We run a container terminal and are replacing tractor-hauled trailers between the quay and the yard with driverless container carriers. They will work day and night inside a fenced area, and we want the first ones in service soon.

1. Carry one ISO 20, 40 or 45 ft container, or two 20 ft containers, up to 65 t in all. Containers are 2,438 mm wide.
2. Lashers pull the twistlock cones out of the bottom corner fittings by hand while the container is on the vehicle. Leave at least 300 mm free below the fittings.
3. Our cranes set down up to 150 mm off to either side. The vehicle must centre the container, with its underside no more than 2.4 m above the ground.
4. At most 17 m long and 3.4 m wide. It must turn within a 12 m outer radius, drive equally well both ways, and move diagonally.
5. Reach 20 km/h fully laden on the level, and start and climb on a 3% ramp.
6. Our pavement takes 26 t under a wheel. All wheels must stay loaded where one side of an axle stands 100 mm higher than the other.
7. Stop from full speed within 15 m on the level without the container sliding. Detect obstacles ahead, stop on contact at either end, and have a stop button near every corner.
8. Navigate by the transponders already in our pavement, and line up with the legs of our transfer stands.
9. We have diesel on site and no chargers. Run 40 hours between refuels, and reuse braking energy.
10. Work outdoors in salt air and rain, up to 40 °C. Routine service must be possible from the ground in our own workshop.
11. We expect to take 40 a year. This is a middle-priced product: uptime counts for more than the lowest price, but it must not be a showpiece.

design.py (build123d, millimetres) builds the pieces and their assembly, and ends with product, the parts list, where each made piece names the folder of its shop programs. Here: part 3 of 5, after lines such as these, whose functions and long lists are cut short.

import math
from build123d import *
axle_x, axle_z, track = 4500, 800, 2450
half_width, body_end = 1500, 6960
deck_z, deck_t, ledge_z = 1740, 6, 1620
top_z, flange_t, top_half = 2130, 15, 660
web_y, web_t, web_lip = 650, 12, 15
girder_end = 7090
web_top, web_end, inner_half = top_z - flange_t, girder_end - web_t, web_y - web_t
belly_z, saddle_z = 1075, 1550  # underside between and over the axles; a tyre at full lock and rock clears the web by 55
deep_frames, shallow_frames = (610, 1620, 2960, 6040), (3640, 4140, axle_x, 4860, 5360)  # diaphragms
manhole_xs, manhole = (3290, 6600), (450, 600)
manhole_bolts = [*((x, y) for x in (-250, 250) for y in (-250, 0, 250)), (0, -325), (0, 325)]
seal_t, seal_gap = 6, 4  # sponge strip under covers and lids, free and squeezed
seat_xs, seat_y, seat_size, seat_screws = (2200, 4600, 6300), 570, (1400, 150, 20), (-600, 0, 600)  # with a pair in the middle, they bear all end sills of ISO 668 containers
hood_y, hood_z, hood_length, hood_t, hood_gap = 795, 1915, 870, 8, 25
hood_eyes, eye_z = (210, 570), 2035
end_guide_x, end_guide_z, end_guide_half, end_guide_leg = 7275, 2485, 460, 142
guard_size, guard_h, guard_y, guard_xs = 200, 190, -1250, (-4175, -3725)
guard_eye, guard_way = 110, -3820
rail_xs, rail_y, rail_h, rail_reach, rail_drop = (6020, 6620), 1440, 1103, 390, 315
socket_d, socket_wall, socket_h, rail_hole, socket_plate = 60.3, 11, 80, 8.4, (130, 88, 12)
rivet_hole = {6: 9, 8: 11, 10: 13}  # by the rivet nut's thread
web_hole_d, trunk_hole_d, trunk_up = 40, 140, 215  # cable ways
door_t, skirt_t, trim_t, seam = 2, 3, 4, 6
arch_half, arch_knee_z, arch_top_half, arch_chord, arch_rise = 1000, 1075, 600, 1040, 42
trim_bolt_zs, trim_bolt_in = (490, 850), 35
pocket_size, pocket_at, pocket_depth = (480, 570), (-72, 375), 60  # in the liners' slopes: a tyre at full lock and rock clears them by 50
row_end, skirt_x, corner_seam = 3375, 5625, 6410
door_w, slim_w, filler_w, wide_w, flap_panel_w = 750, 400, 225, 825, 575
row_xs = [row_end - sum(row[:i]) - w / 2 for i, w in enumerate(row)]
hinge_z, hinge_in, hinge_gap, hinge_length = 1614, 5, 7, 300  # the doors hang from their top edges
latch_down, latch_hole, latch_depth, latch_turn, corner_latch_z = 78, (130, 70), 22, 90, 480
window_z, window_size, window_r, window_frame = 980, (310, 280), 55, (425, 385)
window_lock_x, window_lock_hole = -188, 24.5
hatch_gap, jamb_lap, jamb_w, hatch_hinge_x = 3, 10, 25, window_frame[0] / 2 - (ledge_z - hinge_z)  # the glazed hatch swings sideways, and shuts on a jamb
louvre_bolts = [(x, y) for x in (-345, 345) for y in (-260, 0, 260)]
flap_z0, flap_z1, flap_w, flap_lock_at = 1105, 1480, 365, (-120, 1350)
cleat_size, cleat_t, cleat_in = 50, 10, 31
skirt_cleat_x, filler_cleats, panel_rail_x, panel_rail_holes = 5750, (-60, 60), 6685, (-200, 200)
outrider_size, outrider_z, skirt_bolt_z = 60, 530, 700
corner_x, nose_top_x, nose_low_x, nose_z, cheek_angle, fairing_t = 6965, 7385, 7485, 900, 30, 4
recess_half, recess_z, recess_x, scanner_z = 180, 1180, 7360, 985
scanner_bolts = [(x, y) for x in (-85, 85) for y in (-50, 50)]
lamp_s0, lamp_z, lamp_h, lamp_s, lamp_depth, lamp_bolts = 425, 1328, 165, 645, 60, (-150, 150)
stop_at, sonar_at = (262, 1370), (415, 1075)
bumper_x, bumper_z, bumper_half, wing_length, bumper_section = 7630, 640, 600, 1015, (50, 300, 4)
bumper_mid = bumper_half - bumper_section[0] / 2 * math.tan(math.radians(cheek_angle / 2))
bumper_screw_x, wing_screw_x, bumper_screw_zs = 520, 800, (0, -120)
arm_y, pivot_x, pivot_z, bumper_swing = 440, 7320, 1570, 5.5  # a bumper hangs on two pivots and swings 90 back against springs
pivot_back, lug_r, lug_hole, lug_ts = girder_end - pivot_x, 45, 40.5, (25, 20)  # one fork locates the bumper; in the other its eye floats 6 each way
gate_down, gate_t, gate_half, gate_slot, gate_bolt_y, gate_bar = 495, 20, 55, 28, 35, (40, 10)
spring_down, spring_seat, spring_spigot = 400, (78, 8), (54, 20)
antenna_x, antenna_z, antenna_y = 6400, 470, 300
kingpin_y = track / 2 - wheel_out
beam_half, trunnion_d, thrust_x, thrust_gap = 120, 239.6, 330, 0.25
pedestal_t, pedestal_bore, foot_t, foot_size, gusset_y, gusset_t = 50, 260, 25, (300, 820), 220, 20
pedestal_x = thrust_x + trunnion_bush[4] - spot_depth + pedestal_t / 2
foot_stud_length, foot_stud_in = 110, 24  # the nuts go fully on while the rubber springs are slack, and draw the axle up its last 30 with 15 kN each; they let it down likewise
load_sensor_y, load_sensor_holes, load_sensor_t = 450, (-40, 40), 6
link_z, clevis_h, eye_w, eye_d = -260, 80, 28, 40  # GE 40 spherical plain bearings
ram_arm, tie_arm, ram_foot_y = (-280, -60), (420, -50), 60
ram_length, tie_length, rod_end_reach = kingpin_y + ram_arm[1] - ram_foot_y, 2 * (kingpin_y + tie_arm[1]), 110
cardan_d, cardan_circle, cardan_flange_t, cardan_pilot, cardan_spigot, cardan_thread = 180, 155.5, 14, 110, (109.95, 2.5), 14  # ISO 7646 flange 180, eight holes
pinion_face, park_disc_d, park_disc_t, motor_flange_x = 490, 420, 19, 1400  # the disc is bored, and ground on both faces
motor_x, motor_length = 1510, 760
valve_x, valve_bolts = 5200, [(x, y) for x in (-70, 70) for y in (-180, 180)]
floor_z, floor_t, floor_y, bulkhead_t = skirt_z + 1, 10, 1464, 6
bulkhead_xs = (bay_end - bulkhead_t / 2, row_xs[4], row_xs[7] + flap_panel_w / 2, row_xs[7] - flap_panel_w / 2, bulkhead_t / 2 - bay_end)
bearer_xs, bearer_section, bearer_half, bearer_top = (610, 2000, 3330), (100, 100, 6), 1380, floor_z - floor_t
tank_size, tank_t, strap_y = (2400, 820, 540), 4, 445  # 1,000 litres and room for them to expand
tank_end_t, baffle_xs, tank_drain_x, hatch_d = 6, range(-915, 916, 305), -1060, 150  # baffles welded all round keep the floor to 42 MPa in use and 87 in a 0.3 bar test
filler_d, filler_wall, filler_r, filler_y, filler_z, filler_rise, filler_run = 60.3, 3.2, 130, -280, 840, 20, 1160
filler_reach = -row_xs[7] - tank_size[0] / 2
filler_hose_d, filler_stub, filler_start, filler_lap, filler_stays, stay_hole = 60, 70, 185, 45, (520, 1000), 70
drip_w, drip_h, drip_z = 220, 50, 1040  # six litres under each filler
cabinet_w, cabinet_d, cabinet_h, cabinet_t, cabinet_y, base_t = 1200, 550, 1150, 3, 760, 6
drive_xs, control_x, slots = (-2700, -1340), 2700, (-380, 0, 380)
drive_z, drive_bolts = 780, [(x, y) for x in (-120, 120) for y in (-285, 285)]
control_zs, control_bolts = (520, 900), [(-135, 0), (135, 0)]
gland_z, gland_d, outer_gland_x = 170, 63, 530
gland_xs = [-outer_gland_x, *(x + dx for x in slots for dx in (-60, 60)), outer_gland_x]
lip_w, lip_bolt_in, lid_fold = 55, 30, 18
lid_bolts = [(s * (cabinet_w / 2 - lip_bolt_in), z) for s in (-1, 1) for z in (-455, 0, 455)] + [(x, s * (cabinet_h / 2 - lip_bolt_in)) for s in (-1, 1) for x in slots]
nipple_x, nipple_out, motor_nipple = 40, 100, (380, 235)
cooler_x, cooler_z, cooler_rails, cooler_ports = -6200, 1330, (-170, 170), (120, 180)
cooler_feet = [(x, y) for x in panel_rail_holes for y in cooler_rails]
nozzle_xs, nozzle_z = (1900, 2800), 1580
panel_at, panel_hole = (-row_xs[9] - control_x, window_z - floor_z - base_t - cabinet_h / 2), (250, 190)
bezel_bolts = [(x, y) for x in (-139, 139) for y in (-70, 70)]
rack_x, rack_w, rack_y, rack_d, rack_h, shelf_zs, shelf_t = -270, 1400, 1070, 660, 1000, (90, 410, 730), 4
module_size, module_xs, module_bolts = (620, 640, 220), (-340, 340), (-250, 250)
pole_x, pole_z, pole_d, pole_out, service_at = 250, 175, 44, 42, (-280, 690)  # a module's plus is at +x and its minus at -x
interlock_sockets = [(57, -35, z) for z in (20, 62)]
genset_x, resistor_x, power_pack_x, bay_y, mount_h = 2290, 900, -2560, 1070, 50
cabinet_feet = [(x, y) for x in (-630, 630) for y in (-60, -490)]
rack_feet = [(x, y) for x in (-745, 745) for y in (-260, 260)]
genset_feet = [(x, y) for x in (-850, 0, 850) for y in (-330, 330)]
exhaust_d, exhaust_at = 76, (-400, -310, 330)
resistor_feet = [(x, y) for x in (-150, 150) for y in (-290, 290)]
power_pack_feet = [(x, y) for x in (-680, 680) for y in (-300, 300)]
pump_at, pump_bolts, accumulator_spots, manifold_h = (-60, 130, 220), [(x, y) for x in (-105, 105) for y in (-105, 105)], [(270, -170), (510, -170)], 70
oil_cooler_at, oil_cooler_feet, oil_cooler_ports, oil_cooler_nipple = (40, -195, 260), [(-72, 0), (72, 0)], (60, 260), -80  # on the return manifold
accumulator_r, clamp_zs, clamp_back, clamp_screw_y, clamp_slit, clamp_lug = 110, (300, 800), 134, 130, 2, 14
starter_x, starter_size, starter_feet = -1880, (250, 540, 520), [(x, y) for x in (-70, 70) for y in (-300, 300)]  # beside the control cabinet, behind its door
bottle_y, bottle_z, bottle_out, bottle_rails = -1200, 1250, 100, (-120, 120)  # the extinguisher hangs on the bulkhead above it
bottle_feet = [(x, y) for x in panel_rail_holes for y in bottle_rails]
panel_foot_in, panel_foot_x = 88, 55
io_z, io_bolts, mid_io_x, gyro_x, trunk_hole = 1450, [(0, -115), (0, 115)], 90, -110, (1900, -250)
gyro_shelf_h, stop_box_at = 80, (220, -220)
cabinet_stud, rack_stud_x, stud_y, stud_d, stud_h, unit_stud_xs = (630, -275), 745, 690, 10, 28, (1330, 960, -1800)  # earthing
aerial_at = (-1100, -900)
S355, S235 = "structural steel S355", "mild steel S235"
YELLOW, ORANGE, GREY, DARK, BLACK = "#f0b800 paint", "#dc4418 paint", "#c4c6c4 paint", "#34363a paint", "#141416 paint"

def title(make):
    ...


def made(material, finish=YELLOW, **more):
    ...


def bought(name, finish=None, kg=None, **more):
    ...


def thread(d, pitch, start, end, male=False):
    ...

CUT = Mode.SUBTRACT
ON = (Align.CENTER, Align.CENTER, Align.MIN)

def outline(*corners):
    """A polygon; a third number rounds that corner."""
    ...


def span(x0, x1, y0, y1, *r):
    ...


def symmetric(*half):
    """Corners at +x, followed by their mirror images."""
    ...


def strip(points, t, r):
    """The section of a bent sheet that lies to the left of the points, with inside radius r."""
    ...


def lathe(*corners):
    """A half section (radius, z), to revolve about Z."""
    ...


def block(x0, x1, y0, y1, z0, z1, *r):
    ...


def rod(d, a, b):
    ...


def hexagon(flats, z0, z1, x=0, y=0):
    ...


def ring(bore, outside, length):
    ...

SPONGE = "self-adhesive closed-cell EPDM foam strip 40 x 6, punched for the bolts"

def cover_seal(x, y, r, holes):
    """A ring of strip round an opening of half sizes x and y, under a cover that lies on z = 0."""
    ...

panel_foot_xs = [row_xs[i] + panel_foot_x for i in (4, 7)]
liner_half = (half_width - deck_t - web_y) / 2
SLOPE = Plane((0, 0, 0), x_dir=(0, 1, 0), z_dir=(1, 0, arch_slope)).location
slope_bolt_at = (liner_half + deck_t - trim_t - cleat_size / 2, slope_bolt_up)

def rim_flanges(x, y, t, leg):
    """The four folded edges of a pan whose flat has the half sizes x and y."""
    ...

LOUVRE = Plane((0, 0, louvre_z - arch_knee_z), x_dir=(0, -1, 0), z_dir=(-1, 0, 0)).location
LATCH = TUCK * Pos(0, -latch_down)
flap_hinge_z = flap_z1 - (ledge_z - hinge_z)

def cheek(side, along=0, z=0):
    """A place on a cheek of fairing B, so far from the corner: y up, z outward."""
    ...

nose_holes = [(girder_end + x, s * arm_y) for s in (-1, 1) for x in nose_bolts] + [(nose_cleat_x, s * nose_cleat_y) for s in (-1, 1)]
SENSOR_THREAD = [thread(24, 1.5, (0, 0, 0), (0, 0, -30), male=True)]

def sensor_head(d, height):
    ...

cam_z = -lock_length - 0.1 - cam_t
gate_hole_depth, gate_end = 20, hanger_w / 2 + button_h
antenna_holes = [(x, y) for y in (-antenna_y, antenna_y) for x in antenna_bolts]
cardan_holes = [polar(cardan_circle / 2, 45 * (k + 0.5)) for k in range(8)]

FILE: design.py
# ---------------------------------------------------------------- fuel, power and control
tank_half, tank_h = tank_size[1] / 2, tank_size[2]
tank_ports, boss_h, tank_chock = ((200, 60), (200, tank_h - 32)), 24, (40, 400, 10)


@made(S235, DARK)
def make_tank_shell():
    with BuildPart() as p:
        with BuildSketch(Plane.YZ):
            add(strip(symmetric((tank_half, tank_t), (tank_half, tank_h)), tank_t, tank_t))
        extrude(amount=tank_size[0] / 2 - tank_end_t, both=True)
    return p.part


@made(S235, DARK)
def make_tank_floor():
    with BuildPart() as p:
        Box(*tank_size[:2], tank_t, align=ON)
        with Locations((tank_drain_x, 0)):
            Hole(12.5)
    return p.part


@made(S235, DARK)
def make_tank_end():
    with BuildPart() as p:
        with BuildSketch(Plane.YZ):
            add(outline(*symmetric((tank_half, tank_t), (tank_half, tank_h, 2 * tank_t))))
            with Locations((filler_y, filler_z - bearer_top)):
                Circle(filler_d / 2 - filler_wall, mode=CUT)
            with Locations(*tank_ports):
                Circle(12.5, mode=CUT)
            with Locations((0, tank_h / 2)):
                Circle(hatch_d / 2, mode=CUT)
        extrude(amount=-tank_end_t)
    return p.part


@made(S235, DARK)
def make_tank_baffle():
    with BuildPart() as p:
        with BuildSketch(Plane.YZ) as s:
            add(span(tank_t - tank_half, tank_half - tank_t, tank_t, tank_h - tank_t))
            chamfer(s.vertices(), 70)
            with Locations((0, tank_h / 2)):
                Circle(90, mode=CUT)
        extrude(amount=tank_t / 2, both=True)
    return p.part


@made(S235, "zinc steel")
def make_tank_strap():
    with BuildPart() as p:
        with BuildSketch(Plane.YZ):
            add(strip(symmetric((strap_y + 25, 0), (tank_half, 0), (tank_half, tank_h))[::-1], tank_t, 2 * tank_t))
        extrude(amount=30, both=True)
        with Locations((0, -strap_y), (0, strap_y)):
            Hole(5.5)
    return p.part


@made(S235, DARK)
def make_filler_stub():
    return ring(filler_d - 2 * filler_wall, filler_d, filler_stub)


@made(S235, DARK)
def make_filler_pipe():
    return ring(filler_d - 2 * filler_wall, filler_d, filler_run - filler_start)


@bought("fuel filler hose elbow 60 mm with two hose clamps", "black rubber", 0.6, material="rubber NBR")
def make_filler_hose():
    start = filler_stub - filler_lap
    with BuildPart() as p:
        with BuildLine():
            FilletPolyline((start, 0), (filler_reach, 0), (filler_reach, -filler_start - filler_lap), radius=filler_r)
        with BuildSketch(Plane.YZ.offset(start)):
            Circle(filler_d / 2 + 5)
            Circle(filler_hose_d / 2, mode=CUT)
        sweep()
        with Locations(Plane.YZ.offset(start + 10), Plane.XZ.offset(filler_start + 15).shift_origin((filler_reach, -filler_start - 15, 0))):
            add(ring(filler_d + 6, filler_d + 14, 20))
    return p.part


@made(S235)
def make_filler_stay():
    with BuildPart() as p:
        with BuildSketch():
            root = (bulkhead_t - flap_panel_w) / 2
            add(outline((root, -55), (55, -55, 50), (55, 55, 50), (root, 55)))
            Circle(stay_hole / 2, mode=CUT)
        extrude(amount=-bulkhead_t)
    return p.part


@made(S235)
def make_drip_tray():
    """A trough under a filler; the bulkheads that it is seal-welded to are its ends."""
    with BuildPart() as p:
        with BuildSketch(Plane.YZ):
            add(strip([(-drip_w, drip_h), (-drip_w, 0), (0, 0), (0, drip_h)], skirt_t, skirt_t))
        extrude(amount=(flap_panel_w - bulkhead_t) / 2, both=True)
    return p.part


@bought("weld-on cleaning port DN 150 with screwed and sealed cover", DARK, 2.5, material=S235)
def make_tank_hatch():
    r = hatch_d / 2
    with BuildPart() as p:
        revolve(lathe((r, 0), (r + 8, 0), (r + 8, 22), (r + 16, 22), (r + 16, 40, 3), (0, 40), (0, 35), (r, 35)), Axis.Z)
        add(hexagon(36, 40, 50))
    return p.part


@bought("drain plug M24 x 1.5 with bonded seal", "zinc steel", 0.1, threads=[thread(24, 1.5, (0, 0, 0), (0, 0, -16), male=True)])
def make_drain_plug():
    return bolt(24, 16, 32, 10)


@bought("solenoid fuel shut-off valve 24 V 10 W, shut without power, M24 x 1.5, for 10 mm fuel hose", "zinc steel", 0.5, threads=SENSOR_THREAD)
def make_fuel_valve():
    with BuildPart() as p:
        add([rod(24, (0, 0, -30), (0, 0, 0)), hexagon(32, 0, 28), rod(14, (0, 0, 28), (0, 0, 40)), rod(26, (0, 0, 14), (0, 50, 14))])
        Hole(5)
    return p.part


@bought("weld-on filler neck 60 mm with breather nipple and vented cap", "stainless steel", 0.5, material="stainless steel 304")
def make_filler_cap():
    with BuildPart() as p:
        revolve(lathe((27, 0), (30, 0), (30, 30), (44, 30), (44, 52, 5), (0, 52), (0, 48), (27, 48)), Axis.Z)
    return p.part


@made(S235, DARK)
def make_tank_chock():
    with BuildPart() as p:
        Box(*tank_chock)
    return p.part


@bought("steel weld boss M24 x 1.5", DARK, 0.15, material=S235, threads=[thread(24, 1.5, (0, 0, 0), (0, 0, boss_h))])
def make_tank_boss():
    return ring(24, 40, boss_h)


@bought("hose union M24 x 1.5 with bonded seal, for 10 mm fuel hose", "zinc steel", 0.15, threads=SENSOR_THREAD)
def make_hose_union():
    with BuildPart() as p:
        add([rod(24, (0, 0, -30), (0, 0, 0)), hexagon(32, 0, 12), rod(14, (0, 0, 12), (0, 0, 40))])
        Hole(5)
    return p.part


@bought("hydrostatic level sender 24 V, M24 x 1.5", "zinc steel", 0.3, threads=SENSOR_THREAD)
def make_level_sender():
    return sensor_head(40, 40)


GENSET = "diesel generator set 70 kW 400 V, with breaker, controller, radiator, air filter and silencer"


@bought(GENSET, BLACK, 140)
def make_genset_skid():
    with BuildPart() as p:
        for s in (-1, 1):
            add([block(-1030, 1030, s * 270, s * 365, 0, base_t), block(-1030, 1030, s * 270, s * 290, 0, 140)])
        add([block(x - 60, x + 60, -290, 290, 90, 140) for x in (-700, -100, 500, 930)])
        with Locations(*genset_feet):
            Hole(5.5)
    return p.part


@bought(GENSET, "#1c7868 paint", 480)
def make_diesel_engine():
    with BuildPart() as p:
        add([block(-160, 600, -150, 150, 140, 300, 30), block(-180, 640, -200, 200, 300, 700, 30), block(-150, 610, -130, 130, 700, 860, 40), rod(490, (-300, 0, 420), (-180, 0, 420))])
        add([rod(90, (-120, -245, 720), (560, -245, 720)), rod(160, (640, 0, 620), (850, 0, 620)), rod(110, (100, 250, 380), (100, 250, 620)), rod(130, (330, 255, 450), (580, 255, 450))])
        add([rod(60, (x, -100, 730), (x, -245, 730)) for x in (-50, 130, 310, 490)])
    return p.part


@bought(GENSET, "#1c7868 paint", 340)
def make_alternator():
    with BuildPart() as p:
        add([rod(460, (-980, 0, 420), (-300, 0, 420)), block(-780, -620, -220, 220, 140, 330), block(-960, -600, -200, 200, 520, 860, 15)])
    return p.part


@bought(GENSET, BLACK, 70)
def make_radiator():
    with BuildPart() as p:
        add(block(850, 1080, -340, 340, 140, 1080, 15))
        add([block(1070, 1080, -300, 300, z, z + 30) for z in range(240, 980, 50)], mode=CUT)
    return p.part


@bought(GENSET, "aluminium", 25)
def make_silencer():
    with BuildPart() as p:
        add([rod(220, (-450, -245, 980), (450, -245, 980)), block(190, 250, -275, -215, 765, 900, 20), rod(exhaust_d, (*exhaust_at[:2], 960), exhaust_at)])
    return p.part


@bought("double-walled stainless exhaust tail pipe 76 with band clamp", "stainless steel", 3)
def make_tail_pipe():
    with BuildPart() as p:
        with BuildLine(Plane.YZ):
            FilletPolyline((0, 30), (0, -130), (-430, -130), (-430, -510), radius=90)
        with BuildSketch(Plane.XY.offset(30)):
            Circle(exhaust_d / 2 + 5)
            Circle(exhaust_d / 2, mode=CUT)
        sweep()
    return p.part


@bought(GENSET, "black plastic", 6)
def make_air_filter():
    with BuildPart() as p:
        add([rod(220, (-100, 110, 985), (380, 110, 985)), rod(90, (250, 70, 860), (250, 70, 930))])
    return p.part


@bought("rubber mount 100 x 50, M10 stud and nut", "black rubber", 0.8, threads=[thread(10, 1.5, (0, 0, 0), (0, 0, -10), male=True), thread(10, 1.5, (0, 0, mount_h), (0, 0, mount_h - 14))])
def make_genset_mount():
    with BuildPart() as p:
        revolve(lathe((0, -10), (5, -10), (5, 0), (50, 0), (44, mount_h / 2), (50, mount_h), (5, mount_h), (5, mount_h - 15), (0, mount_h - 15)), Axis.Z)
    return p.part


def footed(feet, *bodies, t=base_t, hole=11, rim=25):
    """A housed unit on a base plate that reaches past its fixing holes."""
    xs, ys = zip(*feet)
    box = bodies[0].bounding_box()
    with BuildPart() as p:
        add(block(min(min(xs) - rim, box.min.X), max(max(xs) + rim, box.max.X), min(min(ys) - rim, box.min.Y), max(max(ys) + rim, box.max.Y), 0, t, 5))
        add(list(bodies))
        with Locations(*feet):
            Hole(hole / 2, t)
    return p.part


PACK = "hydraulic power pack 22 kW 400 V, 160 bar, 160 l/min, 200 litres, with power-controlled pump, plate oil cooler for 6 kW at 15 K, and accumulators clamped in a stand"
PUMP = Plane.YZ.shift_origin((0, *pump_at[1:])).offset(pump_at[0])
pack_threads = [*(thread(10, 1.5, PUMP.from_local_coords((x, y, 0)), PUMP.from_local_coords((x, y, -16))) for x, y in pump_bolts),
                *(thread(10, 1.5, Vector(oil_cooler_at) + (x, y, 0), Vector(oil_cooler_at) + (x, y, -16)) for x, y in oil_cooler_feet),
                *(thread(42, 2, (x, y, manifold_h), (x, y, manifold_h - 26)) for x, y in accumulator_spots)]


@bought(PACK, GREY, 330, material=S235, threads=pack_threads)
def make_oil_reservoir():
    with BuildPart() as p:
        add(footed(power_pack_feet, block(-640, pump_at[0], -290, 290, base_t, 700, 20), rod(120, (-500, 150, 700), (-500, 150, 820)), block(-430, -370, 290, 305, 480, 680)))
        add([block(pump_at[0], 140, -270, -120, base_t, oil_cooler_at[2]), block(140, 570, -220, -120, base_t, manifold_h)])
        add([rod(t["d"], t["from"], t["to"]) for t in pack_threads], mode=CUT)
    return p.part

@bought(PACK, "#3c5a78 paint", 190)
def make_pump_motor():
    with BuildPart() as p:
        add([rod(330, (130, 130, 220), (630, 130, 220)), rod(180, (-60, 130, 220), (130, 130, 220)), block(200, 560, 0, 260, base_t, 130), block(300, 460, 50, 210, 360, 450, 10)])
        with BuildSketch(PUMP):
            RectangleRounded(250, 250, 20)
            with Locations(*pump_bolts):
                Circle(5.5, mode=CUT)
        extrude(amount=base_t)
    return p.part


@bought(PACK, "stainless steel", 9)
def make_oil_cooler():
    """Return and case oil come and go through its foot, and the drives' coolant through its nipples."""
    nipples = [rod(19, (0, 0, z), (0, oil_cooler_nipple, z)) for z in oil_cooler_ports]
    return footed(oil_cooler_feet, block(-50, 50, -55, 55, base_t, sum(oil_cooler_ports), 10), *nipples, rim=18)


@bought(PACK, BLACK, 60, threads=[thread(42, 2, (0, 0, 0), (0, 0, -20), male=True)])
def make_accumulator():
    with BuildPart() as p:
        revolve(lathe((0, -20), (21, -20), (21, 0), (50, 0), (50, 90), (accumulator_r, 90, 55), (accumulator_r, 900, 85), (20, 900), (20, 950), (0, 950)), Axis.Z)
    return p.part


@bought(PACK, GREY, 30, material=S235)
def make_accumulator_stand():
    (x0, y), (x1, _) = accumulator_spots
    back, top, side = y - clamp_back, clamp_zs[1] + 40, accumulator_r + 14
    with BuildPart() as p:
        with BuildSketch(Plane.YZ.offset(x0 - side)):
            add(outline((back - base_t, base_t), (y + 140, base_t), (y + 140, manifold_h + 60), (back + 50, top), (back - base_t, top)))
            add(span(y - 50, y + 50, base_t, manifold_h), mode=CUT)
        extrude(amount=x1 - x0 + 2 * side)
        add(block(x0 - side + base_t, x1 + side - base_t, back, 0, base_t, top), mode=CUT)
    return p.part


@bought(PACK, GREY, 2, material=S235, threads=[thread(10, 1.5, (-clamp_slit, clamp_screw_y, 0), (-clamp_lug, clamp_screw_y, 0))])
def make_accumulator_clamp():
    """A band on a saddle, drawn tight by a screw through its lugs. Its hinge and rubber lining aren't drawn"""
    r, end = accumulator_r, clamp_screw_y + 13
    with BuildPart() as p:
        add([rod(2 * r + 12, (0, 0, -20), (0, 0, 20)), block(-70, 70, -clamp_back, -80, -20, 20), block(-clamp_lug, clamp_lug, r, end, -20, 20)])
        add([rod(2 * r, (0, 0, -20), (0, 0, 20)), block(-clamp_slit, clamp_slit, 0, end, -20, 20)], mode=CUT)
        add([rod(d, (0, clamp_screw_y, 0), (x, clamp_screw_y, 0)) for d, x in ((10, -clamp_lug), (11, clamp_lug))], mode=CUT)
    return p.part


@bought("braking resistor 5 ohm 800 V, 100 kW for 20 s, IP65", "stainless steel", 70)
def make_braking_resistor():
    return footed(resistor_feet, block(-110, 110, -260, 260, base_t, 760, 8), *[block(-120, 120, -270, 270, z, z + 12) for z in range(260, 740, 60)])


@bought("battery box with two sealed starter batteries on drawers, fuses and isolator in front, 24 V 180 Ah", "black plastic", 100)
def make_starter_battery():
    w, d, h = starter_size[0] / 2, starter_size[1] / 2, starter_size[2]
    drawers = [block(15 - w, w - 15, d, d + 4, z, z + 230) for z in (25, 270)]
    fuses, isolator = block(-45, 45, d, d + 25, 290, 370), [rod(64, (0, d, 440), (0, d + 20, 440)), block(-7, 7, d, d + 45, 412, 468)]
    return footed(starter_feet, block(-w, w, -d, d, base_t, h, 10), *drawers, fuses, *isolator)


@bought("automatic extinguisher 9 kg in its bracket with two quick-release bands, with detection tube valve and pressure switch", "#c0281e paint", 18)
def make_extinguisher():
    with BuildPart() as p:
        revolve(Pos(0, 0, bottle_out) * outline((0, -270), (90, -270, 20), (90, 250, 65), (20, 250), (20, 320), (0, 320)), Axis((0, 0, bottle_out), (0, 1, 0)))
        for y in bottle_rails:
            add([block(-225, 225, y - 25, y + 25, 0, hood_t, 5), block(-55, 55, y - 15, y + 15, 0, 40), rod(186, (0, y - 15, bottle_out), (0, y + 15, bottle_out))])
        with Locations(*bottle_feet):
            Hole(4.5)
    return p.part


@bought("extinguisher nozzle block with M8 stud", "brass", 0.2, threads=[thread(8, 1.25, (0, 0, 0), (0, 0, -8), male=True)])
def make_fire_nozzle():
    with BuildPart() as p:
        add([rod(8, (0, 0, -8), (0, 0, 0)), hexagon(30, 0, 36), rod(20, (0, 0, 36), (0, 0, 56))])
        add(rod(6, (0, 0, 20), (0, 0, 56)), mode=CUT)
    return p.part


@made(S235, GREY)
def make_rack_side():
    with BuildPart() as p:
        with BuildSketch(Plane.XZ):
            add(strip([(0, rack_h), (0, 0), (80, 0)], base_t, 1.5 * base_t))
        extrude(amount=rack_d / 2, both=True)
        with BuildSketch(Plane.YZ), Locations(*[(0, z + 120) for z in shelf_zs]):
            RectangleRounded(460, 150, 40)
        extrude(amount=base_t, mode=CUT)
        with Locations(*[(x - rack_w / 2, y) for x, y in rack_feet if x > 0]):
            Hole(5.5)
        with Locations((rack_stud_x - rack_w / 2, 0)):
            Hole(stud_d / 2)
        with Locations(Plane.YZ), Locations(service_at), Locations(*io_bolts):
            Hole(3)
    return p.part


module_ear = -34


@made(S235, GREY)
def make_rack_shelf():
    with BuildPart() as p:
        with BuildSketch(Plane.YZ):
            add(strip(symmetric((rack_d / 2, -55), (rack_d / 2, 0)), shelf_t, shelf_t))
        extrude(amount=rack_w / 2, both=True)
        with BuildSketch(Plane.XZ), Locations(*[(x + dx, module_ear) for x in module_xs for dx in module_bolts]):
            Circle(rivet_hole[8] / 2)
        extrude(amount=-rack_d, mode=CUT)
    return p.part


@bought("lithium iron phosphate module 51.2 V 160 Ah, IP67, with fuse, protection, thermistors and keyed, touch-proof front plugs", "#4c7c34 paint", 90)
def make_battery_module():
    w, d, h = module_size
    with BuildPart() as p:
        add([block(-w / 2, w / 2, -d, 0, 0, h, 8), block(-w / 2 + 10, w / 2 - 10, 0, 4, module_ear - 16, h)])
        add([block(x - 60, x + 60, 4, 30, 120, 135, 8) for x in (-180, 180)])
        add([rod(pole_d, (x, 4, pole_z), (x, pole_out + 18, pole_z)) for x in (-pole_x, pole_x)])
        add(block(pole_x - 4, pole_x + 4, 4, pole_out, pole_z - pole_d / 2 - 5, pole_z))  # the key of the plus plug
        add([rod(9, (x, 0, module_ear), (x, 4, module_ear)) for x in module_bolts], mode=CUT)
    return p.part


def cabinet_shell(holes):
    """holes: (x, z, diameter) in the back wall."""
    half = cabinet_w / 2
    with BuildPart() as p:
        with BuildSketch():
            add(strip(symmetric((half, cabinet_t - cabinet_d), (half, 0)), cabinet_t, cabinet_t))
        extrude(amount=cabinet_h)
        with BuildSketch(Plane.XZ):
            for x, z, d in [*holes, *((x, gland_z, gland_d + 0.5) for x in gland_xs)]:
                with Locations((x, z)):
                    Circle(d / 2)
        extrude(amount=cabinet_t, mode=CUT)
    return p.part


control_spots = [(x, z) for z in control_zs for x in slots]


@made(S235, GREY)
def make_drive_cabinet():
    return cabinet_shell([(x + dx, drive_z + dz, rivet_hole[6]) for x in slots for dx, dz in drive_bolts])


@made(S235, GREY)
def make_control_cabinet():
    return cabinet_shell([(x + dx, z + dz, rivet_hole[6]) for x, z in control_spots for dx, dz in control_bolts])


@made(S235, GREY)
def make_cabinet_base():
    with BuildPart() as p:
        with BuildSketch():
            add(span(-cabinet_w / 2 - 52, cabinet_w / 2 + 52, -cabinet_d - 10, 10, 10))
            with Locations(*cabinet_feet):
                Circle(5.5, mode=CUT)
            with Locations(cabinet_stud):
                Circle(stud_d / 2, mode=CUT)
        extrude(amount=-base_t)
    return p.part


@made(S235, GREY)
def make_cabinet_roof():
    with BuildPart() as p:
        with BuildSketch():
            add(span(-cabinet_w / 2 - 10, cabinet_w / 2 + 10, -cabinet_d - 25, 10, 10))
        extrude(amount=cabinet_t)
    return p.part


@made(S235, GREY)
def make_cabinet_lip():
    """A flat frame without a seam, for the lid's gasket to bear on."""
    with BuildPart() as p:
        with BuildSketch():
            Rectangle(cabinet_w, cabinet_h)
            Rectangle(cabinet_w - 2 * lip_w, cabinet_h - 2 * lip_w, mode=CUT)
            with Locations(*lid_bolts):
                Circle(rivet_hole[6] / 2, mode=CUT)
        extrude(amount=-cabinet_t)
    return p.part


def cabinet_lid(openings=(), holes=()):
    x, y = cabinet_w / 2 - 8, cabinet_h / 2 - 10
    with BuildPart() as p:
        with BuildSketch():
            add(Face(span(-x, x, -y, y).outer_wire(), list(openings)))
            with Locations(*lid_bolts, *holes):
                Circle(3.5, mode=CUT)
        extrude(amount=door_t)
        add(rim_flanges(x, y, door_t, lid_fold))
    return p.part


@bought(SPONGE, "black rubber", 0.15, material="foam")
def make_lid_gasket():
    return cover_seal(cabinet_w / 2 - lip_w, cabinet_h / 2 - lip_w, 5, lid_bolts)


@made(S235, GREY)
def make_drive_lid():
    return cabinet_lid()


@made(S235, GREY)
def make_control_lid():
    w, h = panel_hole[0] / 2, panel_hole[1] / 2
    return cabinet_lid([Pos(*panel_at) * span(-w, w, -h, h, 4).outer_wire()], [(panel_at[0] + x, panel_at[1] + y) for x, y in bezel_bolts])


@bought("operator panel 10 inch 24 V 12 W", "dark grey plastic", 1.6, threads=[thread(6, 1, (x, y, 0), (x, y, 11)) for x, y in bezel_bolts])
def make_operator_panel():
    w, h = panel_hole[0] / 2, panel_hole[1] / 2
    with BuildPart() as p:
        add([block(1 - w, w - 1, 1 - h, h - 1, -50, 0, 4), block(-w - 26, w + 26, -h - 15, h + 15, 0, 15, 8)])
        add(block(15 - w, w - 15, 15 - h, h - 15, 13, 15), mode=CUT)
        with Locations(*bezel_bolts):
            Hole(3, 12)
    return p.part


def grommet(d, t, wall=5):
    r = d / 2
    with BuildPart() as p:
        revolve(lathe((r - wall, 3), (r + 4, 3), (r + 4, 0), (r, 0), (r, -t), (r + 0.8, -t), (r - 1, -t - 4), (r - wall, -t - 4)), Axis.Z)
    return p.part


@bought("cable gland M63 x 1.5, IP68, with a split sealing insert for its cables", "nickel", 0.35, threads=[thread(gland_d, 1.5, (0, 0, 0), (0, 0, -14), male=True)])
def make_cable_gland():  # drawn without its insert
    with BuildPart() as p:
        add([rod(gland_d, (0, 0, -14), (0, 0, 30)), hexagon(70, 0, 8), hexagon(68, 14, 26)])
        Hole(25)
    return p.part


@bought("lock nut M63 x 1.5", "nickel", 0.06, threads=[thread(gland_d, 1.5, (0, 0, 0), (0, 0, 7))])
def make_gland_nut():
    return nut(gland_d, 70, 7)


@bought("pipe grommet for a 70 mm hole in 6 mm plate", "black rubber", material="rubber NBR")
def make_filler_grommet():
    return grommet(stay_hole, bulkhead_t, (stay_hole - filler_d) / 2)


@bought("cable grommet for a 40 mm hole in 12 mm plate", "black rubber", material="rubber EPDM")
def make_web_grommet():
    return grommet(web_hole_d, web_t)


@bought("cable grommet for a 140 mm hole in 12 mm plate", "black rubber", material="rubber EPDM")
def make_end_grommet():
    return grommet(trunk_hole_d, web_t)


@bought("cable grommet for a 140 mm hole in 15 mm plate", "black rubber", material="rubber EPDM")
def make_belly_grommet():
    return grommet(trunk_hole_d, flange_t)


def power_unit(depth, cooled=True):
    nipples = [rod(19, (x, -260, nipple_out), (x, -285, nipple_out)) for x in (-nipple_x, nipple_x)]
    return footed(drive_bolts, block(-150, 150, -260, 260, 4, depth, 10), block(-60, 60, -60, 70, depth, depth + 12, 6), *nipples * cooled, t=4, hole=6.6, rim=15)


def control_unit(depth):
    fins = [block(x - 3, x + 3, -70, 70, depth, depth + 8) for x in range(-90, 91, 20)]
    return footed(control_bolts, block(-115, 115, -90, 90, 4, depth, 10), *fins, t=4, hole=6.6, rim=15)


@bought("liquid-cooled traction inverter 450 to 750 V DC, 250 A, 400 A peak, with two-channel safe torque off", "dark grey plastic", 48)
def make_traction_inverter():
    return power_unit(330)


@bought("DC link box 750 V 600 A with fuses, two main contactors, precharge and insulation monitor", "light grey plastic", 35)
def make_link_box():
    return power_unit(260, cooled=False)


@bought("liquid-cooled rectifier with buck-boost charging stage, 400 V AC to 540-690 V DC, 80 kW, two-channel safe stop, braking chopper from 720 V", "dark grey plastic", 40)
def make_rectifier():
    return power_unit(300)


@bought("liquid-cooled pump inverter 450 to 750 V DC, 30 kW, with two-channel safe torque off", "dark grey plastic", 22)
def make_pump_inverter():
    return power_unit(240)


@bought("liquid-cooled DC converter 450-750 V to 24 V 3 kW, fused", "aluminium", 14)
def make_converter():
    return power_unit(200)


@bought("sealed vehicle controller 24 V 15 W, CAN", "aluminium", 1.6)
def make_vehicle_controller():
    return control_unit(70)


@bought("safety controller 24 V 10 W, two channels with test pulses", "#e8b400 plastic", 1.4)
def make_safety_controller():
    return control_unit(75)


@bought("navigation computer 24 V 45 W", "dark grey plastic", 3.5)
def make_navigation_computer():
    return control_unit(110)


@bought("battery manager 24 V 8 W, CAN", "#4c7c34 paint", 1.2)
def make_battery_manager():
    return control_unit(65)


@bought("radio modem 24 V 10 W", "#2858a0 paint", 1.1)
def make_radio_modem():
    return control_unit(60)


@bought("remote I/O box 24 V 8 A, CAN, with keyed M12 sockets", "light grey plastic", 1.8)
def make_remote_box():
    return footed(io_bolts, block(-80, 80, -95, 95, 4, 80, 8), t=4, hole=6.6, rim=15)


@bought("fibre-optic gyro 24 V 5 W", "aluminium", 1.2)
def make_gyro():
    return footed(io_bolts, rod(130, (0, 0, 4), (0, 0, 80)), t=4, hole=6.6, rim=15)


@bought("safety relay unit 24 V 6 W, PL e: two channels of force-guided contacts to EN 61810-3, a fused 6 A contact for each load", "#e8b400 plastic", 1.2)
def make_safety_relay():
    return control_unit(90)


@bought("passive junction box for the stop loop, IP67, with keyed M12 sockets", "#e8b400 plastic", 0.6)
def make_stop_box():
    return footed(io_bolts, block(-50, 50, -95, 95, 4, 70, 8), t=4, hole=6.6, rim=15)


@bought("manual service disconnect 750 V with 500 A fuse and a two-stage lever that opens its interlock contact first, IP67", "#e86010 plastic", 1.5)
def make_service_plug():
    sockets = [rod(12, (45, y, z), (x, y, z)) for x, y, z in interlock_sockets]
    return footed(io_bolts, block(-45, 45, -95, 95, 4, 80, 8), block(-85, -40, 0, 80, 20, 65, 8), *sockets, t=4, hole=6.6, rim=15)


@bought("water-glycol cooling unit for 20 kW at 25 K, with radiator, two fans, 40 l/min pump and header tank, 24 V 900 W", BLACK, 65)
def make_drive_cooler():
    fans = [rod(330, (x, 110, 420), (x, 135, 420)) for x in (-200, 200)]
    ports = [rod(19, (350, 110, z), (350, 135, z)) for z in cooler_ports]
    return footed(cooler_feet, block(-400, 400, -110, 110, hood_t, 620, 10), *fans, *ports, t=hood_t, hole=9)


# ---------------------------------------------------------------- fasteners: class 8.8, set with medium thread locker unless they have a lock nut
def bolt(d, length, flats, head):
    with BuildPart() as p:
        add([hexagon(flats, 0, head), rod(d, (0, 0, 0), (0, 0, -length))])
    return p.part


def nut(d, flats, height):
    with BuildPart() as p:
        add(hexagon(flats, 0, height))
        Hole(d / 2)
    return p.part


def socket_screw(profile, key, depth):
    top = max(c[1] for c in profile)
    with BuildPart() as p:
        revolve(lathe(*profile), Axis.Z)
        add(hexagon(key, top - depth, top), mode=CUT)
    return p.part


@bought("ISO4017 M20x45")
def make_axle_bolt():
    return bolt(20, 45, 30, 12.5)


@bought("ISO4017 M16x45")
def make_flange_bolt():
    return bolt(16, 45, 24, 10)


@bought("ISO4017 M14x50")
def make_cardan_bolt():
    return bolt(cardan_thread, 50, 21, 8.8)


@bought("ISO4017 M10x16")
def make_floor_bolt():
    return bolt(10, 16, 16, 6.4)


@bought("ISO4017 M8x16")
def make_panel_bolt():
    return bolt(8, 16, 13, 5.3)


@bought("ISO4017 M10x25")
def make_strap_bolt():
    return bolt(10, 25, 16, 6.4)


@bought("ISO4017 M10x30")
def make_clamp_screw():
    return bolt(10, 30, 16, 6.4)


@bought("ISO4017 M8x20")
def make_cover_bolt():
    return bolt(8, 20, 13, 5.3)


@bought("ISO4017 M6x16")
def make_cabinet_bolt():
    return bolt(6, 16, 10, 4)


@bought("ISO4017 M6x12")
def make_unit_bolt():
    return bolt(6, 12, 10, 4)


@bought("ISO10642 M12x35")
def make_seat_screw():
    return socket_screw([(0, -35), (6, -35), (6, -7.44), (13.44, 0), (0, 0)], 8, 4)


@bought("ISO7380 M8x16")
def make_bumper_screw():
    return socket_screw([(0, -16), (4, -16), (4, 0), (7, 0), (7, 0.7), (5.6, 2.7), (2.9, 4.4), (0, 4.4)], 5, 2.6)


@bought("ISO4026 M10x16")
def make_flange_set_screw():
    return socket_screw([(0, -16), (5, -16), (5, 0), (0, 0)], 5, 6)


@bought("ISO4032 M20", "zinc steel")
def make_wheel_nut():
    return nut(20, 30, 18)


@bought("ROD M20x110")
def make_pedestal_stud():  # class 10.9, set in the pad with thread locker
    with BuildPart() as p:
        add(rod(20, (0, 0, 0), (0, 0, -foot_stud_length)))
    return p.part


@bought("hexagon flange nut M20, class 10, to DIN 6923", "zinc steel", 0.085, threads=[thread(20, 2.5, (0, 0, 0), (0, 0, 20))])
def make_pedestal_nut():
    with BuildPart() as p:
        add([hexagon(30, 0, 20), rod(42.8, (0, 0, 0), (0, 0, 3))])
        Hole(10)
    return p.part


def lock_nut(d, flats, height, collar):
    with BuildPart() as p:
        add([hexagon(flats, 0, height), rod(flats - 2, (0, 0, 0), (0, 0, collar))])
        Hole(d / 2)
    return p.part


@bought("ISO7040 M20")
def make_pin_nut():
    return lock_nut(20, 30, 18, 24)


@bought("lock nut M24 x 1.5", "zinc steel", 0.025, threads=[thread(24, 1.5, (0, 0, 0), (0, 0, 8))])
def make_sensor_nut():
    return nut(24, 32, 8)


# Rivet nuts are drawn without their flush head and the bulge behind the sheet
@bought("knurled steel blind rivet nut M6", "zinc steel", threads=[thread(6, 1, (0, 0, 0), (0, 0, 12))])
def make_cabinet_rivet_nut():
    return ring(6, rivet_hole[6], 12)


@bought("knurled steel blind rivet nut M8", "zinc steel", threads=[thread(8, 1.25, (0, 0, 0), (0, 0, 15))])
def make_cover_rivet_nut():
    return ring(8, rivet_hole[8], 15)


@bought("knurled steel blind rivet nut M10", "zinc steel", threads=[thread(10, 1.5, (0, 0, 0), (0, 0, 20))])
def make_strap_rivet_nut():
    return ring(10, rivet_hole[10], 20)


@bought("earthing stud M10 with toothed washer and lock nut", "brass", threads=[thread(stud_d, 1.5, (0, 0, 0), (0, 0, -10), male=True)])
def make_earth_stud():
    with BuildPart() as p:
        add([rod(stud_d, (0, 0, -10), (0, 0, stud_h)), hexagon(19, 0, 8), hexagon(16, 14, 24)])
    return p.part


@bought("large washer to ISO 7093, 21 x 60 x 4", "zinc steel", 0.08)
def make_pin_washer():
    return ring(21, 60, 4)


# ---------------------------------------------------------------- places
TURN, FLIP, ALONG_X = Rot(0, 0, 180), Rot(180, 0, 0), Plane.YZ.location
STANCE = Rot(0, 0, 90)
ENDS = {"A": TURN, "B": Location()}
SIDES = (-1, 1)


def both(*places):
    """Each place at end A, then at end B."""
    return [end * place for end in ENDS.values() for place in places]


def each(frames, *places):
    return [frame * place for frame in frames for place in places]


def spots(points, z=0):
    return [Pos(x, y, z) for x, y in points]


def four(xs, y, z, turn=Location()):
    """At each x before and behind the middle, on both sides."""
    return both(*[Pos(s * x, y, z) * turn for s in SIDES for x in xs])


SIDE = Plane.XZ.offset(-half_width).location
AXLES = both(Pos(axle_x, 0, axle_z) * TURN)
KINGPINS = each(AXLES, *[Pos(0, s * kingpin_y) for s in SIDES])
HUBS = each(AXLES, *[Plane((0, s * kingpin_y, 0), x_dir=(1, 0, 0), z_dir=(0, s, 0)).location for s in SIDES])
PEDESTALS = each(AXLES, Pos(pedestal_x, 0), TURN * Pos(pedestal_x, 0))
EYES = each(PEDESTALS, Pos(-pedestal_t / 2, 0) * ALONG_X)
SHAFTS = each(AXLES, ALONG_X)
LOAD_SENSORS = each(AXLES, *[Pos(0, s * load_sensor_y, -beam_half) * FLIP for s in SIDES])
RAMS = each(AXLES, *[Pos(ram_arm[0], s * ram_foot_y, link_z) * Rot(0, 0, s * 90) for s in SIDES])
PINS = each(AXLES, *[Pos(x, s * y, link_z - clevis_h / 2) for s in SIDES
                     for x, y in ((ram_arm[0], ram_foot_y), (ram_arm[0], kingpin_y + ram_arm[1]), (tie_arm[0], tie_length / 2))])
MOTORS = each(AXLES, Pos(motor_x, 0))
MOTOR_FLANGES = each(SHAFTS, Pos(0, 0, motor_flange_x) * Rot(0, 0, 90))
CALIPERS = each(SHAFTS, Pos(0, 0, pedestal_x + pedestal_t / 2))
END_GUIDES = both(Pos(end_guide_x, 0, end_guide_z) * Rot(0, 0, -90))
LEFT_HOODS = both(Pos(hood_gap, web_y, web_top), Pos(-girder_end, web_y, web_top))
RIGHT_HOODS = both(Pos(-hood_gap, web_y, web_top), Pos(girder_end, web_y, web_top))
GUARDS = [Pos(x, guard_y, deck_z) * Rot(0, 0, turn) * Plane.XZ.offset(-guard_size / 2).location for x, turn in zip(guard_xs, (0, -90))]
MANHOLES = each([Location(), *both(*[Pos(x, 0) for x in manhole_xs])], Pos(0, 0, top_z + seal_gap))
SEATS = four(seat_xs, seat_y, top_z) + both(Pos(0, seat_y, top_z))
KEELSON_XS = [(a + b) / 2 for a, b in zip(shallow_frames, shallow_frames[1:])]
RAILS = both(*[Pos(x, rail_y, deck_z + socket_plate[2]) for x in rail_xs])
PLUNGERS = each(RAILS, Pos(0, -socket_d / 2, socket_h / 2) * Rot(90, 0, 0))
DOORS = {i: both(SIDE * Pos(x, 0)) for i, x in enumerate([*row_xs, -(skirt_x + corner_seam) / 2])}
HINGED = {"Door": (0, 1, 3), "Slim door": (2,), "Wide door": (5, 6, 8), "Window door": (9,), "Corner door": (10,)}
LEAVES = {name: [place for i in numbers for place in DOORS[i]] for name, numbers in HINGED.items()}
FLAPS = each(DOORS[7], Pos(0, flap_hinge_z))
WINDOWS = each(DOORS[9], Pos(0, window_z))
HINGES = each(sum(LEAVES.values(), []), Pos(0, hinge_z, hinge_in)) + each(FLAPS, Pos(0, 0, hinge_in)) + each(WINDOWS, Pos(hatch_hinge_x, 0, hinge_in) * Rot(0, 0, -90))
LATCHES = each(sum(LEAVES.values(), [])[:-2], LATCH) + each(DOORS[10], Pos(0, corner_latch_z))
STRIKES = each(DOORS[7], Pos(0, flap_z0 + 25, door_t))
PANES, WINDOW_LOCKS = each(WINDOWS, Pos(0, 0, door_t / 2)), each(WINDOWS, Pos(window_lock_x, 0) * FLIP)
CLEATS = both(*[Pos(x, half_width - cleat_in, ledge_z) for x in (skirt_cleat_x, *(row_xs[4] + x for x in filler_cleats))])
PANEL_RAILS = both(*[Pos(x, half_width - cleat_in, ledge_z) for x in (panel_rail_x, -panel_rail_x, row_xs[7])])
PANEL_FEET = both(*[Pos(x, half_width - door_t, floor_z) * TURN for x in panel_foot_xs])
LAMPS = both(*[cheek(s, lamp_s, lamp_z) * Pos(0, 0, skirt_t - lamp_depth) * Rot(0, 0, 90 - 90 * s) for s in SIDES])
STOPS, SONARS = both(*[cheek(s, *stop_at) for s in SIDES]), both(*[cheek(s, *sonar_at) for s in SIDES])
SCANNERS = both(Pos(recess_x + skirt_t, 0, scanner_z) * ALONG_X)
BUMPERS = both(Pos(bumper_x - bumper_section[0] / 2, 0, bumper_z) * Rot(0, 0, -90))
WINGS = {s: Pos(s * bumper_mid, 0) * Rot(0, 0, -s * cheek_angle) for s in SIDES}
PIVOTS = both(*[Pos(pivot_x, s * arm_y, pivot_z) for s in SIDES])
PIVOT_PINS = both(*[Pos(pivot_x, s * (arm_y + clevis_h / 2), pivot_z) * Rot(90 * s, 0, 0) for s in SIDES])  # the same pins and eyes as the tie rods have
GATES = each(PIVOTS, Pos(0, 0, -gate_down))
GATE_BARS = each(GATES, Pos(gate_end, 0) * ALONG_X)
BUMPER_SPRINGS = each(PIVOTS, Pos(pivot_back + spring_seat[1], 0, -spring_down) * ALONG_X)
BULKHEADS = both(*[Pos(x, web_y, floor_z) for x in bulkhead_xs[::-1]])
LINERS = each(four([axle_x], web_y + liner_half, arch_knee_z), Pos(arch_half, 0), TURN * Pos(arch_half, 0))
LOUVRE_AT = LINERS[-1] * LOUVRE
POCKETS, SLOPE_BOLTS = ([liner * SLOPE * Pos(s * x, y) for s, hand in ((1, LINERS[::2]), (-1, LINERS[1::2])) for liner in hand] for x, y in (pocket_at, slope_bolt_at))
PROPS = both(*[Pos(x + bearer_section[0] / 2, 0, bearer_top - bearer_section[1] / 2) * Rot(0, 90, 0) for x in bearer_xs[:2]])
FILLERS = both(Pos(tank_size[0] / 2, filler_y, filler_z) * Rot(-filler_rise, 0, 0))
TANK_PORTS = each(both(Pos(tank_size[0] / 2, 0, bearer_top) * ALONG_X), *spots(tank_ports, boss_h))  # sender, breather, feed, return
TANK_DRAIN = Pos(tank_drain_x, 0, bearer_top - boss_h) * FLIP
FILLER_PIPES = each(FILLERS, Pos(filler_reach, 0) * Rot(90, 0, 0))
FILLER_STAYS = each(FILLER_PIPES, *[Pos(0, 0, s) for s in filler_stays])
CABINETS = [Pos(x, -cabinet_y, floor_z + base_t) for x in (*drive_xs, control_x)]
WALLS, FRONTS = each(CABINETS, Plane.XZ.offset(cabinet_t).location), each(CABINETS, Plane.XZ.offset(cabinet_d).location * Pos(0, cabinet_h / 2))
LIDS, GLANDS = each(FRONTS, Pos(0, 0, seal_gap)), each(WALLS, *[Pos(x, gland_z) for x in gland_xs])
COOLER_AT, *NOZZLES = (Pos(x, web_y + cleat_t, z) * Rot(-90, 0, 0) for x, z in ((cooler_x, cooler_z), *((x, nozzle_z) for x in nozzle_xs)))
POWER_UNITS = each(WALLS[:2], *[Pos(x, drive_z) for x in slots])
CONTROL_UNITS = each(WALLS[2:], *spots(control_spots))
RACKS = both(Pos(rack_x, rack_y, floor_z))
MODULES = each(RACKS, *[Pos(x, rack_d / 2, z) for z in shelf_zs for x in module_xs])
SERVICE_PLUGS = each(RACKS, TURN * Pos(rack_w / 2 + base_t, *service_at) * ALONG_X)
GENSET_AT, PACK_AT, RESISTOR_AT = (Pos(x, bay_y, floor_z + z) for x, z in ((genset_x, mount_h), (power_pack_x, 0), (resistor_x, 0)))
OIL_COOLER_AT = PACK_AT * Pos(*oil_cooler_at)
ACCUMULATOR_CLAMPS = [PACK_AT * place for z in clamp_zs for place in spots(accumulator_spots, z)]
STARTER_AT = TURN * Pos(starter_x, bay_y, floor_z)
BOTTLE_AT = Pos(bulkhead_t / 2 + cleat_t - bulkhead_xs[3], bottle_y, bottle_z) * ALONG_X
GYRO_SHELF = Pos(0, 0, belly_z + flange_t + gyro_shelf_h)
REMOTES = [*both(Pos(girder_end, 0, io_z) * ALONG_X), GYRO_SHELF * Pos(mid_io_x, 0)]
STOP_BOXES = each(REMOTES[:2], Pos(*stop_box_at))
HOOD_WAYS = four([hood_gap + hood_eyes[0], girder_end - hood_eyes[0]], web_y, eye_z, Rot(-90, 0, 0))
OPEN_WAYS = four([aerial_at[0]], web_y, ledge_z, Rot(-90, 0, 0)) + four([guard_way], web_y, deck_z + 40, Rot(-90, 0, 0))
UNIT_STUDS = each(CABINETS, Pos(*cabinet_stud)) + each(RACKS, Pos(rack_stud_x, 0, base_t))
FLOOR_STUDS = [*(Pos(p.position.X, math.copysign(stud_y, p.position.Y), floor_z) for p in UNIT_STUDS), *(Pos(x, stud_y, floor_z) for x in unit_stud_xs)]
GYRO_AT = GYRO_SHELF * Pos(gyro_x, 0)


def hood_sensors(at):
    return [hood * Pos(s * at, hood_y - web_y, eye_z - web_top) * Rot(-90, 0, 0) for s, hoods in ((1, LEFT_HOODS), (-1, RIGHT_HOODS)) for hood in hoods]


# Tapped plates and bolts, by what they hold
ALL_CLEATS = {"panels": CLEATS, "nozzles": each(NOZZLES, Pos(0, 0, -cleat_t)),
              "trims": each(sorted(SLOPE_BOLTS, key=lambda p: (p.position.Y > 0, p.position.X * p.position.Y)), Pos(0, 0, trim_t))}
ALL_RAILS = {"panels": PANEL_RAILS, "cooler": each([COOLER_AT], *[Pos(0, y, -cleat_t) for y in cooler_rails]), "extinguisher": each([BOTTLE_AT], *[Pos(0, y, -cleat_t) for y in bottle_rails])}
CARDAN_BOLTS = each(SHAFTS, *spots(cardan_holes, pinion_face + park_disc_t + cardan_flange_t), *each(spots(cardan_holes, motor_flange_x - cardan_flange_t), FLIP))
FLOOR_BOLTS = {
    "units": [*each([GENSET_AT], *spots(genset_feet, base_t)), *each([PACK_AT], *spots(power_pack_feet, base_t)), *each([RESISTOR_AT], *spots(resistor_feet, base_t)),
              *each([STARTER_AT], *spots(starter_feet, base_t)), *each(RACKS, *spots(rack_feet, base_t)), *each(CABINETS, *spots(cabinet_feet))],
    "pump": each([PACK_AT * PUMP.location], *spots(pump_bolts, base_t)),
    "valves": each(both(Pos(valve_x, 0, saddle_z) * FLIP), *spots(valve_bolts, base_t)),
    "antennas": each(both(Pos(antenna_x, 0, antenna_z)), *spots(antenna_holes, deck_t)),
    "oil cooler": each([OIL_COOLER_AT], *spots(oil_cooler_feet, base_t))}
PANEL_BOLTS = {
    "manholes": each(MANHOLES, *spots(manhole_bolts, trim_t)),
    "panels": [hole * Pos(0, 0, -door_t if abs(hole.position.X) < row_end else -skirt_t) * FLIP for hole in CLEATS + each(PANEL_RAILS, *[Pos(x, 0) for x in panel_rail_holes])],
    "skirts": both(Pos(skirt_x + skirt_t, half_width - cleat_in, skirt_bolt_z) * Rot(0, 90, 0)),
    "trims": each(SLOPE_BOLTS, FLIP),
    "cooler": each([COOLER_AT], *spots(cooler_feet, hood_t)),
    "extinguisher": each([BOTTLE_AT], *spots(bottle_feet, hood_t)),
    "load sensors": each(LOAD_SENSORS, *[Pos(0, y, load_sensor_t) for y in load_sensor_holes]),
    "fairings": both(*spots(nose_holes[-2:], deck_z))}
UNIT_BOLTS = {
    "operator panel": each([LIDS[2] * Pos(*panel_at) * FLIP], *spots(bezel_bolts)),
    "remote boxes": each([*REMOTES, GYRO_AT], *spots(io_bolts, 4)),
    "stop boxes": each(STOP_BOXES, *spots(io_bolts, 4)),
    "service plugs": each(SERVICE_PLUGS, *spots(io_bolts, 4)),
    "lock cams": each(WINDOW_LOCKS, Pos(0, 0, cam_z) * FLIP),
    "lamps": each(LAMPS, *[Pos(x, 0, -skirt_t) * FLIP for x in lamp_bolts])}

# Bolts in rivet nuts, and the thickness that they clamp
STRAP_BOLTS = four(bearer_xs[:1], strap_y, bearer_top + tank_t)
BUMPER_SCREWS = each(each(BUMPERS, *[at for s in SIDES for at in (Pos(s * bumper_screw_x, 0), WINGS[s] * Pos(s * wing_screw_x, 0))]),
                     *[Pos(0, bumper_section[0] / 2, z) * Rot(-90, 0, 0) for z in bumper_screw_zs])
COVER_BOLTS = {
    "trims": both(*[Pos(e * axle_x + s * arch_half, half_width - trim_bolt_in, z) * Rot(0, -90 * s, 0) for e in SIDES for s in SIDES for z in trim_bolt_zs]),
    "skirt ends": both(*[Pos(s * body_end, half_width - cleat_in, outrider_z) * Rot(0, 90 * s, 0) for s in SIDES]),
    "modules": each(MODULES, *[Pos(x, 4, module_ear) * Rot(-90, 0, 0) for x in module_bolts]),
    "panel feet": each(PANEL_FEET, Pos(0, panel_foot_in - door_t, -floor_t) * FLIP),
    "louvre": each([LOUVRE_AT], *spots(louvre_bolts, trim_t)),
    "nose beams": both(*spots(nose_holes[:-2], deck_z))}

CABINET_BOLTS = {
    "power units": each(POWER_UNITS, *spots(drive_bolts, 4)),
    "control units": each(CONTROL_UNITS, *spots(control_bolts, 4)),
    "lids": each(LIDS, *spots(lid_bolts, door_t)),
    "scanners": each(SCANNERS, *spots(scanner_bolts, 6))}
GRIP = {"trims": trim_t, "skirt ends": skirt_t, "modules": 4, "panel feet": floor_t, "louvre": trim_t, "nose beams": deck_t, "power units": 4, "control units": 4, "lids": door_t + seal_gap, "scanners": 6}


def behind(places, t):
    return each(places, Pos(0, 0, -t) * FLIP)


COVER_NUTS = {**{use: behind(places, GRIP[use]) for use, places in COVER_BOLTS.items()}, "bumpers": behind(BUMPER_SCREWS, 0)}
CABINET_NUTS = {use: behind(places, GRIP[use]) for use, places in CABINET_BOLTS.items()}
SENSOR_NUTS = {
    "hoods": behind([place for x in hood_eyes for place in hood_sensors(x)], hood_t),
    "guards": behind(each(GUARDS, Pos(0, guard_eye)), 0),
    "aerials": behind(both(Pos(*aerial_at, deck_z)), deck_t),
    "sonars": behind(SONARS, fairing_t),
    "window locks": behind(WINDOW_LOCKS, door_t),
    "magnets": each(STRIKES, Pos(0, 0, trim_t))}


# ---------------------------------------------------------------- copies by name
COPIES, PLACE, BOX = {}, {}, {}


def put(make, places):
    """Copies of a piece at the places; their names, places and boxes are kept for the lists of product."""
    part, places = make(), sum(places.values(), []) if isinstance(places, dict) else places
    box = part.bounding_box(optimal=False)
    COPIES[title(make)] = [f"{title(make)}-{n + 1}" for n in range(len(places))]
    for name, place in zip(COPIES[title(make)], places):
        PLACE[name] = Plane(place)
        corners = [tuple(PLACE[name].from_local_coords((x.X, y.Y, z.Z))) for x in (box.min, box.max) for y in (box.min, box.max) for z in (box.min, box.max)]
        BOX[name] = [(min(c), max(c)) for c in zip(*corners)]
    return [Part(part.wrapped.Moved((STANCE * place).wrapped)) for place in places]


def of(*pieces):
    return [name for piece in pieces for name in (COPIES[piece] if isinstance(piece, str) else piece)]


def share(k, count, *pieces):
    """The copies that belong to the k-th of so many like assemblies."""
    return [name for piece in pieces for n, name in enumerate(of(piece)) if n * count // len(of(piece)) == k]


def bolts(piece, table, use):
    start = sum(len(places) for places in list(table.values())[:list(table).index(use)])
    return COPIES[piece][start:start + len(table[use])]


def nuts(use):
    tables = {"Cover rivet nut": COVER_NUTS, "Cabinet rivet nut": CABINET_NUTS, "Sensor nut": SENSOR_NUTS}
    return next(bolts(piece, table, use) for piece, table in tables.items() if use in table)


def joined(kind, piece, *others):
    """A join between each copy of the piece and each of the others that it abuts."""
    def abut(a, b):
        least, middle, _ = sorted(min(p[1], q[1]) - max(p[0], q[0]) for p, q in zip(BOX[a], BOX[b]))
        return a != b and least > -0.3 and middle > 1

    pairs = {tuple(sorted((a, b))) for a in of(piece) for b in of(*others) if abut(a, b)}
    return [[a, b, kind] for a, b in sorted(pairs)]


def aboard(frame, *point):
    return [round(v, 3) for v in Plane(frame).from_local_coords(point or (0, 0, 0))]


def at(frame, *point):
    return aboard(STANCE * frame, *point)


def way(frame, *direction):
    return [round(v, 6) for v in (STANCE * frame * Pos(*direction)).position - (STANCE * frame).position]


def fit(piece, *moves, unit=False):
    """Steps that put copies in; moves lead out of the place, in each copy's own axes. A unit goes in as one, in its first copy's axes."""
    steps = {}
    for name in of(piece):
        steps.setdefault(tuple(tuple(way(PLACE[of(piece)[0] if unit else name].location, *move)) for move in moves), []).append(name)
    return [{"put": names, **({"path": [list(move) for move in path]} if path else {})} for path, names in steps.items()]


def aside(group, steps, *moves):
    """A group that is built aside and then put in, by moves in its first copy's axes."""
    frame = PLACE[steps[0]["put"][0]].location
    return [{"group": group, "steps": steps}, {"put": ["@" + group], "path": [way(frame, *move) for move in moves]}]


def groups(name, count, first, parts, *moves):
    """So many like groups: the first piece, then (piece, move, ...) for each other."""
    return [step for k in range(count) for step in aside(f"{name} {k + 1}", fit(share(k, count, first)) + [s for piece, *path in parts for s in fit(share(k, count, piece), *path)], *moves)]


def cable(d, finish, *points, frame=Location()):
    """A cable or hose through points, with bends of up to six diameters; a point is (x, y, z), followed by its body if that isn't the frame."""
    spot = [Vector(at(frame, *p[:3])) for p in points]
    body = [p[3] if len(p) > 3 else "frame" for p in points]
    legs = [b - a for a, b in zip(spot, spot[1:])]
    through = [(body[0], spot[0], legs[0])]
    for n, (u, v) in enumerate(zip(legs, legs[1:]), 1):
        setback = min(6 * d * math.tan(math.radians(u.get_angle(v) / 2)), u.length * (0.95 if n == 1 else 0.48), v.length * (0.95 if n == len(legs) - 1 else 0.48))
        through += [(body[n], spot[n] - u.normalized() * setback, u), (body[n], spot[n] + v.normalized() * setback, v)]
    through.append((body[-1], spot[-1], legs[-1]))
    return {"d": d, "finish": finish, "through": [[b, [round(c, 1) for c in p], [round(c, 4) for c in w.normalized()]] for b, p, w in through]}


POWER, SIGNAL, HOSE, EARTH, SAFETY, FIRE = "#e86010 rubber", "dark grey plastic", "black rubber", "#78b020 plastic", "#e8b400 plastic", "#c0281e plastic"
gland_level, tray_z, trunk_z, run_z = floor_z + base_t + gland_z, bearer_top + 25, io_z + trunk_up, deck_z


def from_unit(n, side, lane, toward, z=tray_z):
    """From a terminal under power unit n, or under the control cabinet's columns 6 to 8, through its gland into a lane of the tray."""
    x = (*drive_xs, control_x)[n // 3] + slots[n % 3] + 60 * side
    y, top = (-cabinet_y - 160, drive_z - 260) if n < 6 else (-cabinet_y - 55, control_zs[0] - 90)
    return [(x, y, floor_z + base_t + top), (x, y, gland_level), (x, -lane, gland_level), (x + 300 * toward, -lane, z)]


def to_axle(side, lane, y):
    """From the tray at side, past the motor of end B and through the pedestals' windows."""
    return [(3000, side * lane, tray_z), (3500, side * lane, tray_z), (3500, side * lane, 1180 + abs(y) / 2), (3500, y, 1180 + abs(y) / 2)]


def half_turn(points):
    return [(-x, -y, z) for x, y, z in points]


def coolant_hoses():
    """One loop: cooler, traction inverters, rectifier, pump inverter, converter, motor B, oil cooler, motor A and back."""
    y, nipple_z, motor = -cabinet_y - cabinet_t - nipple_out, floor_z + base_t + drive_z - 285, axle_x - motor_x - motor_nipple[0]

    def nipple(n, side, down=0):
        return drive_xs[n // 3] + slots[n % 3] + side * nipple_x, y, nipple_z - down

    def gland(k, side):
        return [(drive_xs[k] + side * outer_gland_x, across, z) for across, z in ((y, gland_level + 170), (y, gland_level), (-520, gland_level))]

    def jacket(end, side):
        return [(end * motor, side * across, axle_z) for across in (motor_nipple[1], 450)]

    def oil_cooler(port, out):
        return [aboard(OIL_COOLER_AT, 0, oil_cooler_nipple - off, oil_cooler_ports[port]) for off in (0, out)]

    def cooler(port, across):
        return [aboard(COOLER_AT, 350, 135, port), aboard(COOLER_AT, 350, 320 + port, port), (-5750, -across, cooler_z - 320 - port), (-5400, -across, 1180 + across / 2), (-3500, -across, 1180 + across / 2)]

    runs = [[*cooler(cooler_ports[0], 100), (-3500, -520, 1230), (-3500, -520, gland_level), *gland(0, -1)[::-1], nipple(0, -1, 70), nipple(0, -1)],
            *([nipple(n, 1), nipple(n, 1, 110), nipple(n + 1, -1, 110), nipple(n + 1, -1)] for n in (0, 3, 4)),
            [nipple(1, 1), nipple(1, 1, 110), *gland(0, 1), *gland(1, -1)[::-1], nipple(3, -1, 70), nipple(3, -1)],
            [nipple(5, 1), nipple(5, 1, 70), *gland(1, 1), (-400, -450, 700), (2000, -450, 700), *jacket(1, -1)[::-1]],
            [*jacket(1, 1), (-2100, 450, axle_z), *oil_cooler(0, 345)[::-1]],
            [*oil_cooler(1, 120), *jacket(-1, 1)[::-1]],
            [*jacket(-1, -1), (-3450, -450, axle_z), (-3450, -450, 1205), *cooler(cooler_ports[1], 50)[::-1]]]
    fans = [aboard(COOLER_AT, 350, 110, 60), *cooler(60, 135)[1:], (-3500, -480, 1250), (-3500, -480, 480), *from_unit(5, 1, 480, -1, 480)[::-1]]
    return [*(cable(25, HOSE, *run) for run in runs), cable(14, SIGNAL, *fans)]
